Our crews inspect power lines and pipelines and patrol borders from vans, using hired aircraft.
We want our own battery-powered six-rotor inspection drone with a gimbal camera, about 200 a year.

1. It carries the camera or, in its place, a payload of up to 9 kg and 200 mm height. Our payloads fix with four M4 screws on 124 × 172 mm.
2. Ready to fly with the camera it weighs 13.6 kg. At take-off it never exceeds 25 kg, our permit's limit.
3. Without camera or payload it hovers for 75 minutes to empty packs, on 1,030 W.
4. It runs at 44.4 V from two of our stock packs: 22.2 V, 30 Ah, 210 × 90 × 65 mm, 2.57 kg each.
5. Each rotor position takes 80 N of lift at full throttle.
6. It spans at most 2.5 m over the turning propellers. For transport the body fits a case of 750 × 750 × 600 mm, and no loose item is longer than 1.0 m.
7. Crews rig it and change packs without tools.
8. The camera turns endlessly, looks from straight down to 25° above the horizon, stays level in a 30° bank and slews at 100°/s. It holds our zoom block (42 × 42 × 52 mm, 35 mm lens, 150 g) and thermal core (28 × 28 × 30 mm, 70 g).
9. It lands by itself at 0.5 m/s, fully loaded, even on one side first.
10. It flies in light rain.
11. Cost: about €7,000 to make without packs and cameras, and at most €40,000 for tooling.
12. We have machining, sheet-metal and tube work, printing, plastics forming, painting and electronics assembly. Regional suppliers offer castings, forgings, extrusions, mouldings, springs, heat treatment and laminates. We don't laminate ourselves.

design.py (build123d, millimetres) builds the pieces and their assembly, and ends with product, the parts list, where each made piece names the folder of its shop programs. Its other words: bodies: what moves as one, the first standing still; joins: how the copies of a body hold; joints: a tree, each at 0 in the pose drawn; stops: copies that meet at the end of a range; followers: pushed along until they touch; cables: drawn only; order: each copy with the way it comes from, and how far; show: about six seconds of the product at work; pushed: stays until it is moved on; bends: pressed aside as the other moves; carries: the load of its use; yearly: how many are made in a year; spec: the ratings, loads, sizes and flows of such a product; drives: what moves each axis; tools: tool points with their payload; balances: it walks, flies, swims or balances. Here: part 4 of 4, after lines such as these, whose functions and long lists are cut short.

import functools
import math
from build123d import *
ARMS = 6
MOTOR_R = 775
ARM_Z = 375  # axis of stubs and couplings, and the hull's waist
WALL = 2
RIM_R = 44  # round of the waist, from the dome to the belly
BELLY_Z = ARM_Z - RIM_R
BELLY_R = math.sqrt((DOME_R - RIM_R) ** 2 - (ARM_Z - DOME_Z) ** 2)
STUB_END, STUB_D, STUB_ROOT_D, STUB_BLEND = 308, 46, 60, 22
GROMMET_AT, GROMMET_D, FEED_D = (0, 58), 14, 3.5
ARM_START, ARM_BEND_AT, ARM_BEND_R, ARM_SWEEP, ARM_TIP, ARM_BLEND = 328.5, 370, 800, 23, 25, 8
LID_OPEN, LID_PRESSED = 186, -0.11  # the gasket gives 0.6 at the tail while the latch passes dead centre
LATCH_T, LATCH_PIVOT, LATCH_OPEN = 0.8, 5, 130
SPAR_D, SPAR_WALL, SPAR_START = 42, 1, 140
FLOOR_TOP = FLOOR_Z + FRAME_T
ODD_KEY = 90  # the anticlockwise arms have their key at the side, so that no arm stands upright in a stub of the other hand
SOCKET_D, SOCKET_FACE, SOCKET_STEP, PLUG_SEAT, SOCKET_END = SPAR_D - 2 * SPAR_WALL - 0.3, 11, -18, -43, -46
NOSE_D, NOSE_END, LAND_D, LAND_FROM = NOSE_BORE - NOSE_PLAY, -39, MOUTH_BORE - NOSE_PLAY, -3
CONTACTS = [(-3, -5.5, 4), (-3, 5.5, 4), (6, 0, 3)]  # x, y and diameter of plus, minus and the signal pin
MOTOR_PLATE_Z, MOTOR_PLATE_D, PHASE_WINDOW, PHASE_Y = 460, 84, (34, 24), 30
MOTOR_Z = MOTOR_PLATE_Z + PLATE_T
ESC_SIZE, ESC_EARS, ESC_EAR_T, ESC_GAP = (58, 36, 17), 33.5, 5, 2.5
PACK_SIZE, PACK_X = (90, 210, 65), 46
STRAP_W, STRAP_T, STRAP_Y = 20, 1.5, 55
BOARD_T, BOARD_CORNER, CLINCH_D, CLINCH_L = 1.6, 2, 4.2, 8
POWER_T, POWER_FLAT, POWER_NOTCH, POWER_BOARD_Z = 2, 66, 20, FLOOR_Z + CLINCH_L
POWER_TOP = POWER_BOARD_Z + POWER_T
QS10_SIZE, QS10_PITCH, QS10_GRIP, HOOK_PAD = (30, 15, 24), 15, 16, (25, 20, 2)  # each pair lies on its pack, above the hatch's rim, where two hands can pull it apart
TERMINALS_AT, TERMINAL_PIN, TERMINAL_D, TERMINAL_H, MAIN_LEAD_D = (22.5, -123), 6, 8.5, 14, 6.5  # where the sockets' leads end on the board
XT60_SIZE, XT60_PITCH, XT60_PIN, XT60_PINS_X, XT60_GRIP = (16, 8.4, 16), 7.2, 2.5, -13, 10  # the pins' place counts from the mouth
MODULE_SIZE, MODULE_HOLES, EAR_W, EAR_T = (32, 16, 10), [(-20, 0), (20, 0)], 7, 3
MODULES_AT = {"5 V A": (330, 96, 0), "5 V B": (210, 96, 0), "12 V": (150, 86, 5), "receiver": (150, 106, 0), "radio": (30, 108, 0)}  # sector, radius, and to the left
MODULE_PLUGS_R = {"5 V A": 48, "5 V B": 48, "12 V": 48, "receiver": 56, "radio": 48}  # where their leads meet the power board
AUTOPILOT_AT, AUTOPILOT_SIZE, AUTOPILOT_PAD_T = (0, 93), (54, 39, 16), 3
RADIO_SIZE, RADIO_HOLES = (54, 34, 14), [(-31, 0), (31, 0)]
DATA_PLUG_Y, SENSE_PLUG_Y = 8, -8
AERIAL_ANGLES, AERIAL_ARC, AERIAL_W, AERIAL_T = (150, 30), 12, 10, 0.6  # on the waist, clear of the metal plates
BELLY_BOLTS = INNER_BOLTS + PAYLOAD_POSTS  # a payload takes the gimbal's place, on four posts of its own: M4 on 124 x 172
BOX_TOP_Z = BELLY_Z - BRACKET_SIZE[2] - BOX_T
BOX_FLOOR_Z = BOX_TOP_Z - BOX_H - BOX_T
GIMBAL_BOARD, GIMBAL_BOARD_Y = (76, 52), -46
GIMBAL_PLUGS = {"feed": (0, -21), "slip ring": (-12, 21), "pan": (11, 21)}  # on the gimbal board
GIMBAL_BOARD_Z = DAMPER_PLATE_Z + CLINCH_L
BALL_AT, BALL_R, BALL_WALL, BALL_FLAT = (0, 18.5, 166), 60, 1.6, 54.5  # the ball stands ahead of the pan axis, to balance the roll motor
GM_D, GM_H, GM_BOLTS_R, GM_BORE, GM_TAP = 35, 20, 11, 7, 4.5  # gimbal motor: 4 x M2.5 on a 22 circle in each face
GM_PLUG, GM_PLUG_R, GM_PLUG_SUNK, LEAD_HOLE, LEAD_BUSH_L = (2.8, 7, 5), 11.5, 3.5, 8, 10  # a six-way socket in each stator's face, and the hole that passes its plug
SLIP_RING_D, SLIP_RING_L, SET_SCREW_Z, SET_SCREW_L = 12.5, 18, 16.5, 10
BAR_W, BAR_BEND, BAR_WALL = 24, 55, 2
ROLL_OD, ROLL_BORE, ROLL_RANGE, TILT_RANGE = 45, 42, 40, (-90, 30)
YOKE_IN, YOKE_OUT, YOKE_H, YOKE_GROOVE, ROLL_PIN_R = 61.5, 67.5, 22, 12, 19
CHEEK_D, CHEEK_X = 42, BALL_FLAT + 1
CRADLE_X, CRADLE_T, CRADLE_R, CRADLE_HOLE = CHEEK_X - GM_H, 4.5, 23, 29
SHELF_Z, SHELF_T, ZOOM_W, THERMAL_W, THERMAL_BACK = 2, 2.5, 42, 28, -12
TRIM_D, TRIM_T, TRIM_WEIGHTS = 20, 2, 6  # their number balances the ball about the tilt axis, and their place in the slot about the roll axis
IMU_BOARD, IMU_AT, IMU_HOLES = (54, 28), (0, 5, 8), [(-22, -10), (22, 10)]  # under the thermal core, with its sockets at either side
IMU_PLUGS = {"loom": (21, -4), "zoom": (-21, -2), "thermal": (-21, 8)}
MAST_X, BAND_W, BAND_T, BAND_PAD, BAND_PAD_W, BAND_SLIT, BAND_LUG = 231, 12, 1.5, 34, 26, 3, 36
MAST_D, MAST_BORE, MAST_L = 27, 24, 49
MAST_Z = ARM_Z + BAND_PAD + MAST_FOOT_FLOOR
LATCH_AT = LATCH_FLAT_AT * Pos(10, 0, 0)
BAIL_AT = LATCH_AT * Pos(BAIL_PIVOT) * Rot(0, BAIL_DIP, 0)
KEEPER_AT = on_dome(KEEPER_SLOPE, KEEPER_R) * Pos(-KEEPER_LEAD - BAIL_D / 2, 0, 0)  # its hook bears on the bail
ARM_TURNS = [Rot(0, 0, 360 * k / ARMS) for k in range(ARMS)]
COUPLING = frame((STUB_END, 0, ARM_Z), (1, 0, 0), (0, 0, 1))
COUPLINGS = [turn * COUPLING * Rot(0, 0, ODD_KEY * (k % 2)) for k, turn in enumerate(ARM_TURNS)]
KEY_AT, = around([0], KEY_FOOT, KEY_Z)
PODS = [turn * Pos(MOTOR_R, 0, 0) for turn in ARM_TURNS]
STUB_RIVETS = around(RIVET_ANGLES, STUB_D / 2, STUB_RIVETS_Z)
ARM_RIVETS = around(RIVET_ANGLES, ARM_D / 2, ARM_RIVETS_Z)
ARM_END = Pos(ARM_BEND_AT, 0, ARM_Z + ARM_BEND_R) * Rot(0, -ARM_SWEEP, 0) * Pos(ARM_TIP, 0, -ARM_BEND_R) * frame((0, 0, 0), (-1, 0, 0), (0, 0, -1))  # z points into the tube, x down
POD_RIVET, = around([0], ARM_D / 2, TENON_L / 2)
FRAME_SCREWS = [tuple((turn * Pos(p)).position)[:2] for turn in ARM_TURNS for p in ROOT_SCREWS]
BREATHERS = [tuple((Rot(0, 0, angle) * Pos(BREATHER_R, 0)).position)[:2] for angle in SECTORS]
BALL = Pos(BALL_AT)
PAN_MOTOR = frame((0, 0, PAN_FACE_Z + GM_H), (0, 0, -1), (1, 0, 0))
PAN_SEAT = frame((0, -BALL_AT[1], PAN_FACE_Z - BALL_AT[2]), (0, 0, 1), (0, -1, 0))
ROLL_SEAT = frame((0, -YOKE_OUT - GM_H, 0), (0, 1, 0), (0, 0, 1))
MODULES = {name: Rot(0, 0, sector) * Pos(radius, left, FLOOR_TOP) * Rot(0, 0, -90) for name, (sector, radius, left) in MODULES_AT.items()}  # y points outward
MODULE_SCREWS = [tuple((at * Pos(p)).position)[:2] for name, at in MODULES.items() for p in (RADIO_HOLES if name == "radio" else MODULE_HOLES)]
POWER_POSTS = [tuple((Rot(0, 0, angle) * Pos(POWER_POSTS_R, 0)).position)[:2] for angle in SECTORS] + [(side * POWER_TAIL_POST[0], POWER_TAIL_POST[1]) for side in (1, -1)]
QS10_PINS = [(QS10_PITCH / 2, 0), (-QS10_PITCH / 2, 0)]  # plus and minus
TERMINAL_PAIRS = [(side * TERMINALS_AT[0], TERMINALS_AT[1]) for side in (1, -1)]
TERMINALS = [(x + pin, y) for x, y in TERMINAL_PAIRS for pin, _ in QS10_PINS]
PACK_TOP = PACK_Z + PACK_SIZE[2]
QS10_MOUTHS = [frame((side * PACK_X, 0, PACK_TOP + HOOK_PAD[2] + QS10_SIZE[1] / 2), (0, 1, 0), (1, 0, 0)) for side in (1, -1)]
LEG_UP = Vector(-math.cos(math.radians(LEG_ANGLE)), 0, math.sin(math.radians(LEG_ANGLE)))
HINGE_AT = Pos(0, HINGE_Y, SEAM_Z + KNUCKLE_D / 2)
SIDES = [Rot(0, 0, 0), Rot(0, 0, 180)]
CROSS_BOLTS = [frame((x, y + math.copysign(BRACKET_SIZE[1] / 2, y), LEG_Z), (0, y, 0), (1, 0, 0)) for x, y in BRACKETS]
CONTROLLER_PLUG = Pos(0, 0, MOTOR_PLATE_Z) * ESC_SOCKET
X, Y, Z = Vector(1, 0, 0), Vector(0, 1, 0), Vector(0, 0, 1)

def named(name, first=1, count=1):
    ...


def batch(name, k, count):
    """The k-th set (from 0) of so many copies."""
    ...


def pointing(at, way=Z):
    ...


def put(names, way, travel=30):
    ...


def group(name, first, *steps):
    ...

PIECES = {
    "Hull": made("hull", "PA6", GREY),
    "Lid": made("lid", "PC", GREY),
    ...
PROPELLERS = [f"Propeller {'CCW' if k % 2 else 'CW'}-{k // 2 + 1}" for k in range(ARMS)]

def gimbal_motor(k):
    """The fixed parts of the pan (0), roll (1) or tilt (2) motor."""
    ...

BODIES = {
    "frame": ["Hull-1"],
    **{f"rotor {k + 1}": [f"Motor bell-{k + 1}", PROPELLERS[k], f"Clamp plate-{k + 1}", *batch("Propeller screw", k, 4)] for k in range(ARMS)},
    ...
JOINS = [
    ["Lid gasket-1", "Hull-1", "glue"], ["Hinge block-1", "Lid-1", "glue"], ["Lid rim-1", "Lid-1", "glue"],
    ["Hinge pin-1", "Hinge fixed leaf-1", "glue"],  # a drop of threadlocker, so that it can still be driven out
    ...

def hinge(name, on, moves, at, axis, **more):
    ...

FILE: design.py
JOINTS = [
    *[hinge(f"rotor {k + 1}", "frame", f"rotor {k + 1}", pod.position + Z * MOTOR_Z, Z if k % 2 else -Z) for k, pod in enumerate(PODS)],
    hinge("pan", "frame", "pan arm", PAN_MOTOR.position, Z),
    hinge("roll", "pan arm", "yoke", BALL_AT, Y, range=[-ROLL_RANGE, ROLL_RANGE]),
    hinge("tilt", "yoke", "ball", BALL_AT, X, range=list(TILT_RANGE)),
    # The lever is worked by hand; the gasket's push keeps it on its stop, past dead centre
    hinge("latch", "frame", "latch lever", (LATCH_AT * Pos(0, 0, LATCH_PIVOT)).position, -X, range=[0, LATCH_OPEN], holds_by="hand", after={"lid": LID_PRESSED}),
    hinge("bail", "latch lever", "latch bail", BAIL_AT.position, X, range=[0, 220], after={"latch": 100}),  # loose in its eyes once it is off the hook
    # Shut, the latch holds the lid; open, it lies over centre on the hull
    hinge("lid", "frame", "lid", HINGE_AT.position, -X, range=[LID_PRESSED, LID_OPEN], holds_by="hand", after={"latch": 100, "bail": 200}),
]


def rivet_steps(names, frames):
    return [put(name, pointing(at), 15) for name, at in zip(names, frames)]


def arm_steps(k):
    """Motor unit, spigot and arm k are built aside; the arm then plugs into its stub."""
    n, out = k + 1, pointing(COUPLINGS[k])
    motor = [f"Motor base-{n}", f"Motor windings-{n}", *batch("Motor bearing", k, 2), f"Motor bell-{n}"]
    return [
        group(f"motor unit {n}", f"Motor plate-{n}", put(batch("Plate nut", k, 4), Z), put(motor, Z), put(batch("Motor screw", k, 4), -Z),
              put(f"Thermal pad-{n}", -Z, 40), put(f"Speed controller-{n}", -Z, 40), put(batch("Controller screw", k, 2), -Z),
              put(f"Controller plug-{n}", -out, 15)),  # over the pod's mouth, on the slack of the arm's lead
        group(f"spigot {n}", f"Spigot-{n}", put(f"Coupling seal-{n}", -out, 60), put(f"Arm plug-{n}", -out), put(f"Key pin-{n}", pointing(COUPLINGS[k] * KEY_AT), 15),
              put(f"Collar friction ring-{n}", out, 50), put(f"Collar-{n}", out, 65)),
        group(f"arm {n}", f"Arm-{n}", put(f"Pod-{n}", -pointing(ARM_TURNS[k] * ARM_END)), *rivet_steps([f"Pod rivet-{n}"], [ARM_TURNS[k] * ARM_END * POD_RIVET]),
              put(f"@spigot {n}", -out, 50), *rivet_steps(batch("Arm rivet", k, 4), [COUPLINGS[k] * at for at in ARM_RIVETS]),
              put(f"@motor unit {n}", Z, 70), put(batch("Pod screw", k, 4), -Z, 45)),
        put(f"@arm {n}", out, 70),
    ]


def spar_steps(k):
    """The spar goes in through its stub with socket, receptacle and lead; the lead's plug passes the root's fork to the power board."""
    n, out = k + 1, pointing(COUPLINGS[k])
    return [group(f"spar {n}", f"Spar-{n}", put(f"Socket-{n}", out, 55), put(f"Arm receptacle-{n}", out, 75)), put(f"@spar {n}", out, 180),
            *rivet_steps(batch("Blind rivet", k, 2), [COUPLINGS[k] * at for at in STUB_RIVETS[1:3]]),
            put(f"Collar catch-{n}", pointing(COUPLINGS[k], X), 15), *rivet_steps(batch("Catch rivet", k, 2), [COUPLINGS[k] * at for at in STUB_RIVETS[::3]]),
            put(f"Outlet plug-{n}", out, 12)]


def skid_steps(k):
    """Rings, feet and sleeves slide on from both ends; the feet then go on the two legs."""
    n, rings = k + 1, batch("Skid ring", k, 6)
    feet = batch("Foot", k, 2)[::1 - 2 * k]
    ends = ((Y, [rings[0], feet[0], rings[2], rings[4], f"Front sleeve-{n}", f"Skid plug-{2 * k + 1}"]),
            (-Y, [rings[1], feet[1], rings[3], rings[5], f"Rear sleeve-{n}", f"Skid plug-{2 * k + 2}"]))
    return [group(f"skid {n}", f"Skid-{n}", *[put(name, way, 280) for way, names in ends for name in names]),
            put(f"@skid {n}", pointing(SIDES[k], -LEG_UP), 30), put(f"Foot pin-{2 * k + 1}", Y * (1 - 2 * k), 25), put(f"Foot pin-{2 * k + 2}", Y * (2 * k - 1), 25)]


LATCH_OUT, KEEPER_OUT = pointing(LATCH_AT), pointing(KEEPER_AT)
LATCH_SWUNG = {name: list(LATCH_OUT * 45) for name in ("Latch lever-1", "Latch bail-1")}  # lever and bail are swung open on their pins
ORDER = [
    {"put": ["Hull-1"]},
    put("Grommet-1", -Z, 10), put(named("Breather mesh", 1, len(BREATHERS)), Z, 100),
    *[put(f"Aerial-{n}", pointing(Rot(0, 0, angle), -X), 60) for n, angle in enumerate(AERIAL_ANGLES, 1)],
    group("floor plate", "Floor plate-1", put(named("Board standoff", 1, len(POWER_POSTS)), -Z)), put("@floor plate", Z, 100),
    *[{"put": [f"Spar root-{k + 1}"], "path": [[0, 0, 1], list(pointing(turn, -X) * 50), [0, 0, 90]]} for k, turn in enumerate(ARM_TURNS)],
    put(named("Floor screw", 1, len(FRAME_SCREWS)), -Z),
    put(named("Compression limiter", 1, len(BELLY_BOLTS)), -Z, 10), put(named("Crossbar", 1, 2), -Z), put(named("Belly bolt", 1, len(BELLY_BOLTS)), Z, 100),
    put([*named("Regulator 5 V", 1, 2), "Regulator 12 V-1", "Command receiver-1", "Video radio-1"], Z, 100), put(named("Module screw", 1, len(MODULE_SCREWS)), Z, 100),
    put("Damping pad-1", Z, 100), put("Flight controller-1", Z, 100),
    group("power board", "Power board-1", put(named("Lead terminal", 1, len(TERMINALS)) + named("Outlet", 1, ARMS), Z)),
    put("@power board", Z, 100), put(named("Board screw", 1, len(POWER_POSTS)), Z, 100),
    *[step for k in range(ARMS) for step in spar_steps(k)],
    put(named("Leg", 1, 2), X, 45), put(named("Leg", 3, 2), -X, 45),
    *[put(f"Leg bolt-{k + 1}", pointing(at), 45) for k, at in enumerate(CROSS_BOLTS)],
    *[put(f"Leg nut-{k + 1}", -pointing(at), 15) for k, at in enumerate(CROSS_BOLTS)],
    *skid_steps(0), *skid_steps(1),
    # The antenna is screwed on its mast aside; its lead is drawn through foot and stub, and plugged in, before the deck goes on
    put("Mast clamp-1", X, 100), put("Clamp screw-1", Y, 20), put("Mast foot-1", Z), put(named("Mast screw", 1, 2), Z), put("Lead bush-2", Z),
    group("antenna", "Mast-1", put("Satellite antenna-1", Z)), put("@antenna", Z),
    put("Deck-1", Z, 70), put(named("Deck screw", 1, len(FRAME_SCREWS)), Z, 70), put(named("Grip pad", 1, 2), Z, 70), put("Stop pad-1", -Y, 20), put("Stop pad-2", Y, 20),

    # The gimbal is built from the slip ring down. Its tails are threaded through each shaft, and plugged into that motor, before the cap closes;
    # the last ten are plugged into the inertial board before the front shell goes on
    group("front shell", "Front shell-1", put(["Zoom window-1", "Thermal window-1"], Y)),
    group("carrier", "Bearing carrier-1", put(["Idle bearing inner ring-1", "Idle bearing outer ring-1"], -X)),
    group("ball", "Cradle-1", put([*gimbal_motor(2), "Gimbal rotor-3"], X), put(named("Cradle screw", 1, 4), -X, 12),
          put("@carrier", -X), put(named("Carrier screw", 1, 4), -X), put("Zoom camera-1", -Z, 50), put(named("Camera screw", 1, 4), Z, 12),
          put("Inertial board-1", Y, 40), put(named("Inertial board screw", 1, 2), Z, 12), put("Thermal camera-1", Y, 50), put(named("Camera screw", 5, 2), -Y),
          *[put(weight, -Y) for weight in named("Trim weight", 1, TRIM_WEIGHTS)], put("Trim nut-1", Z), put("Trim screw-1", -Y),
          put("Rear shell-1", -Y, 70)),
    group("pan arm", "Pan arm-1", put("Shaft bush-1", Z, 15), put("Shaft bush-2", Y)),
    group("yoke", "Yoke-1", put("Shaft bush-3", -X, 15), put(["Shaft bush-4", "Roll stop pin-1"], -Y), put([*gimbal_motor(1), "Gimbal rotor-2"], -Y), put(named("Yoke screw", 1, 4), Y)),
    group("gimbal", "Pan mount-1", put([*gimbal_motor(0), "Gimbal rotor-1"], -Z), put("Motor plug-1", Z), put("Lead bush-1", Z),
          put(["Slip ring case-1", "Slip ring rotor-1"], Z), put("Set screw-1", -X, 20),
          put("@pan arm", -Z), put("Motor cap-1", -Z), put(named("Barrel screw", 1, 4), -Z),
          put("@yoke", Y, 130), put("Motor plug-2", -Y, 20), put("Motor cap-2", -Y), put(named("Barrel screw", 5, 4), -Y),
          put("@ball", Y, 100), put("Motor plug-3", X, 20), put("Motor cap-3", X), put(named("Cheek screw", 1, 4), X),
          put("Tilt stop pin-1", -X), put("Tilt axle-1", -X), put(named("Axle screw", 1, 4), -X),
          put("@front shell", Y, 70), put(named("Shell screw", 1, 4), -Y, 60)),
    group("damper plate", "Damper plate-1", put(named("Clinch standoff", 1, 4), -Z)),
    group("payload", "Gimbal tray-1", put(named("Damper", 1, 4), Z), put("@damper plate", Z), put("@gimbal", -Z, 40), put(named("Mount screw", 1, 4), Z),
          put("Gimbal board-1", Z), put(named("Board screw", len(POWER_POSTS) + 1, 4), Z)),
    group("box top", "Box top-1", put("Box grommet-1", Z, 10)), group("box floor", "Box floor-1", put(named("Tray nut", 1, 4), Z)),
    put("@box top", -Z), put(named("Box post", 1, 4) + named("Payload post", 1, 4), -Z), put(named("Box end", 1, 2), -Z, 50), put(named("Box side", 1, 2), -Z, 50),
    put("@box floor", -Z), put(named("Box screw", 1, 4), -Z), put("@payload", -Z, 50), put(named("Tray screw", 1, 4), -Z),

    *[step for k in range(ARMS) for step in arm_steps(k)],
    {"put": ["Hinge backing-1"], "path": [[0, -20, 0], [0, 0, 20]]}, put("Hinge fixed leaf-1", Z), put(named("Hinge screw", 1, 2), Z), put("Lid gasket-1", Z),
    {"put": ["Latch backing-1"], "path": [[0, 40, 0], [0, 0, 30]]},
    put(["Latch base-1", "Latch lever-1", "Latch bail-1"], LATCH_OUT), {**put(named("Latch screw", 1, 2), LATCH_OUT), "aside": LATCH_SWUNG},
    put("Battery-1", Z, 70), put("Battery-2", Z, 70), *[{"put": [strap], "in_place": "threaded"} for strap in named("Battery strap", 1, 2)],
    put(named("Hook pad", 1, 2), Z), put(named("Battery socket", 1, 2), Z), put(named("Battery plug", 1, 2), Y, 15),
    group("hinge block", "Hinge block-1", put(named("Lid insert", 1, 2), -Z), put("Hinge moving leaf-1", -Z), put(named("Lid screw", 1, 2), -Z)),
    group("lid", "Lid-1", put("@hinge block", -Z), put("Lid rim-1", -Z), put("Keeper-1", KEEPER_OUT), put("Keeper backing-1", -KEEPER_OUT),
          put(named("Keeper screw", 1, 2), KEEPER_OUT)),
    {**put("@lid", Z, 20), "aside": LATCH_SWUNG}, put("Hinge pin-1", X, 35),
    put(PROPELLERS, Z), put(named("Clamp plate", 1, ARMS), Z), put(named("Propeller screw", 1, 4 * ARMS), Z),
]


def lead(d, colour, *runs):
    """A cable through runs of (body, corners), with each corner rounded to a little over three diameters."""
    through = []
    for body, corners in runs:
        corners = [Vector(corner) for corner in corners]
        ways = [(b - a).normalized() for a, b in zip(corners, corners[1:])]
        stations = [(corners[0], ways[0])]
        for corner, before, after in zip(corners[1:], ways, ways[1:]):
            back = max(3.05 * d * math.tan(math.radians(before.get_angle(after)) / 2), d)
            stations += [(corner - before * back, before), (corner + after * back, after)]
        stations.append((corners[-1], ways[-1]))
        kept = [now for k, now in enumerate(stations) if k in (0, len(stations) - 1) or min((now[0] - stations[j][0]).length for j in (k - 1, -1)) > d / 2]
        through += [[body, [round(v, 2) for v in point], [round(v, 3) for v in way]] for point, way in kept]
    return {"d": d, "finish": f"{colour} rubber", "through": through}


def placed(at, *points):
    return [(at * Pos(point)).position for point in points]


def arch(start, end, top):
    """Up from one upright plug and down into another."""
    return [start, (*start[:2], top), (*end[:2], top), end]


RUN_Z = POWER_TOP + 12  # the harness lies between the power board and the deck


def arm_leads(k):
    """Plus, minus and signal from the outlet's plug to the receptacle, and from the arm's plug to the speed controller's; three phases on to the motor.
    They lie in waves in the tube, which gives the slack to lift the motor unit out."""
    turn, leads = ARM_TURNS[k], []
    controller_z, outlet_z, plug = MOTOR_PLATE_Z - ESC_GAP - ESC_SIZE[2] / 2, POWER_TOP + XT60_SIZE[1] / 2, CONTROLLER_PLUG * Pos(0, 0, XT60_GRIP)
    for (u, v, _), y, d, colour in zip(CONTACTS, (4.2, -4.2, 0), (4, 4, 2), ("red", "black", "white")):
        _, across, z = (COUPLING * Rot(0, 0, ODD_KEY * (k % 2)) * Pos(u, v)).position
        leads.append(lead(d, colour, ("frame", placed(turn, (POWER_FLAT + XT60_GRIP, y, outlet_z), (112, y, outlet_z), (155, y, ARM_Z - 3), (205, across, z),
                                                      (STUB_END + PLUG_SEAT - 12, across, z)))))
        waves = [(ARM_BEND_AT + run, y + 10 * (-1) ** n, ARM_Z + ARM_BEND_R - math.sqrt(ARM_BEND_R ** 2 - run ** 2)) for n, run in enumerate(range(20, 261, 40))]
        leads.append(lead(d, colour, ("frame", placed(turn, (STUB_END + NOSE_END + 13, across, z), (ARM_BEND_AT - 15, across, z), *waves,
                                                      *placed(ARM_END, (6, y, 30), (9, y, -14)), (MOTOR_R - 34, y, plug.position.Z), (MOTOR_R + plug.position.X, y, plug.position.Z)))))
    for x in (-6, 0, 6):
        leads.append(lead(3, "black", ("frame", placed(PODS[k], (x, ESC_SIZE[1] / 2, controller_z), (x, PHASE_Y, controller_z), (x, PHASE_Y, MOTOR_Z + 6.5)))))
    return leads


def module_leads(name, d, colours):
    """From a socket on the power board to the module's top, the receiver's passing over a regulator; the radio's to its inner side."""
    (sector, radius, left), leads = MODULES_AT[name], []
    inner = radius - (RADIO_SIZE if name == "radio" else MODULE_SIZE)[1] / 2
    for aside, colour in zip((-2, 2), colours):
        start, z = (MODULE_PLUGS_R[name], aside - 4 * (name == "receiver") + 4 * (name == "12 V"), POWER_TOP), FLOOR_TOP + MODULE_SIZE[2]
        corners = [start, (*start[:2], RUN_Z), (inner - 12, aside, RUN_Z), (inner, aside, z)] if name == "radio" else arch(start, (radius, left + start[1], z), RUN_Z)
        leads.append(lead(d, colour, ("frame", placed(Rot(0, 0, sector), *corners))))
    return leads


def battery_leads():
    """From the board up behind each pack to its socket, and from its plug in a slack arch to the pack's front."""
    leads, (_, _, z), front = [], QS10_MOUTHS[0].position, PACK_SIZE[1] / 2 - 13
    for (x, y), mouth in zip(TERMINAL_PAIRS, QS10_MOUTHS):
        for (pin, _), colour in zip(QS10_PINS, ("red", "black")):
            over = mouth.position.X + pin
            leads += [lead(MAIN_LEAD_D, colour, ("frame", [(x + pin, y, POWER_TOP + 2), (x + pin, y, z), (over, -STRAP_Y, z), (over, -QS10_SIZE[2], z)])),
                      lead(MAIN_LEAD_D, colour, ("frame", [(over, QS10_GRIP, z), (over, QS10_GRIP + 14, z), (over, STRAP_Y, z + 15), (over, front, z + 15), (over, front, PACK_TOP)]))]
    return leads


def hull_leads():
    autopilot_z, autopilot_y = FLOOR_TOP + AUTOPILOT_PAD_T + AUTOPILOT_SIZE[2] / 2, AUTOPILOT_AT[1] - AUTOPILOT_SIZE[1] / 2
    feed_y, feed_z, over_spar = GIMBAL_BOARD_Y + GIMBAL_PLUGS["feed"][1], BOX_TOP_Z - 11, ARM_Z + SPAR_D / 2 + 4
    radio = placed(MODULES["radio"], (-12, -RADIO_SIZE[1] / 2, 11), (-12, -RADIO_SIZE[1] / 2 - 14, RUN_Z - FLOOR_TOP))
    return [
        *[one for name in MODULES for one in (module_leads(name, 3, ["grey"]) if name == "radio" else module_leads(name, 2, ["grey" if name == "receiver" else "red", "white"]))],
        lead(2.5, "white", ("frame", [(0, SENSE_PLUG_Y, POWER_TOP), (0, SENSE_PLUG_Y, RUN_Z), (-21, DATA_PLUG_Y, RUN_Z), (-21, autopilot_y - 10, autopilot_z + 3), (-21, autopilot_y, autopilot_z + 3)])),
        lead(3.5, "grey", ("frame", [(0, DATA_PLUG_Y, POWER_TOP), (0, DATA_PLUG_Y, RUN_Z), (-15, 40, RUN_Z), (-15, autopilot_y - 10, autopilot_z + 3), (-15, autopilot_y, autopilot_z + 3)])),
        # A loop in the box lets tray and gimbal down far enough to unplug them
        lead(FEED_D, "black", ("frame", [*radio, (*GROMMET_AT, RUN_Z), (*GROMMET_AT, feed_z), (-50, GROMMET_AT[1], feed_z), (-50, feed_y, feed_z),
                                         (0, feed_y, feed_z), (0, feed_y, GIMBAL_BOARD_Z + BOARD_T)])),
        lead(3, "black", ("frame", [(MAST_X, 0, MAST_Z + MAST_L + 16), (MAST_X, 0, over_spar), (128, 0, over_spar + 2), (112, 40, ARM_Z + 10), (112, 50, RUN_Z + 1), (15, 48, RUN_Z + 1),
                                    (15, autopilot_y - 10, autopilot_z + 3), (15, autopilot_y, autopilot_z + 3)])),
    ]


def aerial_leads():
    """Coaxial, from the outer sides of the command receiver and the video radio."""
    tails = [placed(MODULES[name], (0, size[1] / 2, 6), (0, size[1] / 2 + 12, 6)) for name, size in (("receiver", MODULE_SIZE), ("radio", RADIO_SIZE))]
    rise = (BELLY_R + 26, 0, BELLY_Z + 22), (BELLY_R + RIM_R - WALL - AERIAL_T, 0, ARM_Z)
    return [lead(1.8, "grey", ("frame", [*tail, *placed(Rot(0, 0, angle), *rise)])) for tail, angle in zip(tails, AERIAL_ANGLES)]


def gimbal_leads():
    """Past the slip ring they run down the pan shaft, through the bar, the roll shaft, the yoke's groove and the tilt shaft, twisting in the shafts."""
    def board(plug, aside=0):
        return GIMBAL_PLUGS[plug][0] + aside, GIMBAL_BOARD_Y + GIMBAL_PLUGS[plug][1], GIMBAL_BOARD_Z + BOARD_T

    def socket(plug, aside):
        return IMU_AT[0] + IMU_PLUGS[plug][0], IMU_AT[1] + IMU_PLUGS[plug][1] + aside, IMU_AT[2] + BOARD_T

    pan, roll_y, stator_z, proud = PAN_SEAT.position, ROLL_SEAT.position.Y, PAN_MOTOR.position.Z, GM_PLUG[2] - GM_PLUG_SUNK
    groove, cheek = YOKE_IN + 1.5, CHEEK_X + 4.6

    def down_the_bar(x, out, z, short=0):
        top, back, radius = pan.Z - 5.7 + out, roll_y - 5.7 - out, BAR_BEND + out
        bend = [(x, back + radius * (1 - math.sin(a)), top - radius * (1 - math.cos(a))) for a in map(math.radians, (22, 45, 68))]
        return placed(BALL, (x, pan.Y - out, pan.Z + GM_H - 7), (x, pan.Y - out, top), (x, back + radius - 8, top), *bend, (x, back, top - radius + 8), (x, back, z), (x, roll_y - short, z))

    def round_the_yoke(z, y, short):
        ring = [(groove * math.sin(a), -groove * math.cos(a), z) for a in map(math.radians, (12, 27, 42, 57))]
        return placed(BALL, (0, -YOKE_OUT - 4, z), (0, -groove, z), *ring, (cheek, -21, z), (cheek, y, z), (CHEEK_X + short, y, z))

    def up_to_the_board(z, aside):
        end, x = socket("loom", aside), CRADLE_X - CRADLE_T - 2
        return placed(BALL, (CRADLE_X, 0, z), (x, 0, z), (x, end[1], 22), (end[0] - 1, end[1], 22), end)

    def to_camera(plug, aside, top, back, *end):
        start, x = socket(plug, 2 * aside), -THERMAL_W / 2 - 7
        return placed(BALL, start, (*start[:2], top + 2 * aside), (x, back, top + 2 * aside), *end)

    return [
        lead(3, "black", ("frame", arch(board("slip ring"), (0, 0, stator_z + SLIP_RING_L), BOX_TOP_Z - 8))),
        *[one for side, colour in ((-1, "grey"), (1, "white")) for one in (
            lead(1.2, colour, ("frame", arch(board("pan", 0.7 * side), (GM_PLUG_R + 0.7 * side, 0, stator_z + proud), BOX_TOP_Z - 10))),
            lead(1.2, colour, ("pan arm", down_the_bar(0.7 * side, -1, GM_PLUG_R, proud))),
            lead(1.2, colour, ("pan arm", down_the_bar(2 * side, -1, 1)), ("yoke", round_the_yoke(0.8 + 0.65 * side, -GM_PLUG_R, proud))))],
        *[lead(1.4, colour, ("pan arm", down_the_bar(x, 1, -1)), ("yoke", round_the_yoke(z, 0, -2)), ("ball", up_to_the_board(z, x)))
          for x, z, colour in ((-0.8, -1.1, "black"), (0.8, -2.5, "white"))],
        *[one for aside, colour in ((-0.8, "black"), (0.8, "white")) for one in (
            lead(1.5, colour, ("ball", to_camera("zoom", aside, 20, -41, (-14, -41, aside - 8), (-14, -30, aside - 8)))),
            lead(1.5, colour, ("ball", to_camera("thermal", aside, 36, -24, (-8, -24, 36 + aside), (-8, THERMAL_BACK, 36 + aside)))))],
    ]

# Supply rails
#   44.4 V, 50.4 V charged: two 6-cell 30 Ah packs, by 8 AWG leads and QS10 plugs, put in series on the power board through two 125 A fuses side by side;
#     56 to 65 A in a full-load hover, 120 A at the motors' rated torque, and 240 A for seconds at their 40 A. A 51 V diode clamps it.
#     A white lead takes the flight controller the current (eight 5 W shunts, 12.5 mV an ampere), the bus's voltage and the packs' midpoint,
#     so that it knows each pack: it won't arm on an unequal pair, and returns on the weaker one.
#     Each 60 V speed controller gets it through a 60 A fuse of its own, which opens long before the main ones, by a 12 AWG pair with a plug at the board,
#     the coupling and the controller; a signal pair from the flight controller shares the plugs. It drives its motor by three phase leads.
#     Each regulator has a 2 A fuse and a red pair; only their sockets are of the XH family, 4 ways for 5 V and 6 for 12 V.
#     Pulling a battery plug cuts all; the radio's guarded switch stops the motors.
#   5 V, 3 A, twice: two regulators, each on a pair in and a pair out, feed the flight controller (ribbon from the power board) and the command receiver,
#     which has a supply pair and a signal pair; the flight controller feeds the satellite antenna by the lead in the mast.
#   12 V, 4 A: one regulator feeds the video radio, and through it and the grommets of belly and box the gimbal board.
#     That board's three bridges drive the pan motor directly, and the roll and tilt motors through the slip ring; each motor's plug
#     has a grey lead with its three phases and a white one for its encoder. A 12 V pair and a lead for video, camera commands and the sensor's bus
#     end on the inertial board. It feeds each camera by a supply pair and a data lead, and switches video and commands to the one that is chosen.
#   3.3 V, 0.1 A, twice: the gimbal board makes it for itself and the three encoders, the inertial board for its own chips.
CABLES = [*[one for k in range(ARMS) for one in arm_leads(k)], *battery_leads(), *hull_leads(), *aerial_leads(), *gimbal_leads()]


def flying(turns, **gimbal):
    return {**{f"rotor {k + 1}": 360 * turns for k in range(ARMS)}, **gimbal}


product = {
    "name": "Hexacopter inspection drone with gimbal camera",
    "yearly": 200,
    "balances": True,
    "pieces": PIECES,
    "bodies": BODIES,
    "joins": JOINS,
    "joints": JOINTS,
    "drives": [
        *[{"joint": f"rotor {n}", "by": [f"Motor windings-{n}", f"Motor bell-{n}"], "rated": 1.5, "peak": 3, "speed": 25200} for n in range(1, ARMS + 1)],
        *[{"joint": joint, "by": [f"Gimbal stator-{n}", f"Gimbal rotor-{n}"], "rated": 0.06, "peak": 0.12, "speed": 120} for n, joint in enumerate(("pan", "roll", "tilt"), 1)],
    ],
    # It carries the gimbal, or in its place up to 9 kg on the four payload posts, whose threads lie open in the box's floor; this is their middle
    "tools": [{"on": "Payload post-1", "at": [0, 0, BOX_FLOOR_Z], "payload_kg": 9}],
    "stops": [{"joint": "lid", "at": LID_OPEN, "between": ["Lid-1", "Hull-1"]}, {"joint": "latch", "at": 0, "between": ["Latch lever-1", "Latch base-1"]}],
    # The bail lies loose on the keeper, or on the hull's edge while the lid is open, until a finger lifts it
    "followers": [{"joint": "bail", "between": ["Latch bail-1", "Keeper-1", "Keeper screw-1", "Hull-1"], "pushed": True}],
    "bends": [["Lid gasket-1", "Lid-1"], ["Lid gasket-1", "Lid rim-1"]],  # the foam gives 27 % when shut, and 46 % at the tail as the latch passes dead centre
    "carries": [{"on": named("Payload post", 1, 4), "newtons": 90}],
    "cables": CABLES,
    "order": ORDER,
    "show": [
        {"move": flying(2, tilt=-35), "seconds": 1.2, "steady": True},
        {"move": flying(5, pan=120, tilt=-60, roll=25), "seconds": 1.5, "steady": True},
        {"move": flying(8, pan=200, tilt=20, roll=-25), "seconds": 1.5, "steady": True},
        {"move": flying(10, pan=80, tilt=-90, roll=0), "seconds": 1.1, "steady": True},
        {"move": flying(12, pan=0, tilt=0), "seconds": 1.2, "steady": True},
    ],
    # bare it weighs 14.5 kg, takes 1,230 W and flies 65 minutes; with the gimbal 15.6 kg, 1,400 W and 57; with 9 kg in the gimbal's place 23.5 kg
    "spec": {"grams": 13600, "volts": 44.4, "watts": 1030, "run_hours": 1.25, "mates": [[post, "M4"] for post in named("Payload post", 1, 4)],
             "loads": [{"on": "Motor plate-1", "newtons": 80, "way": [0, 0, 1], "at": [MOTOR_R, 0, MOTOR_Z]}]},
}
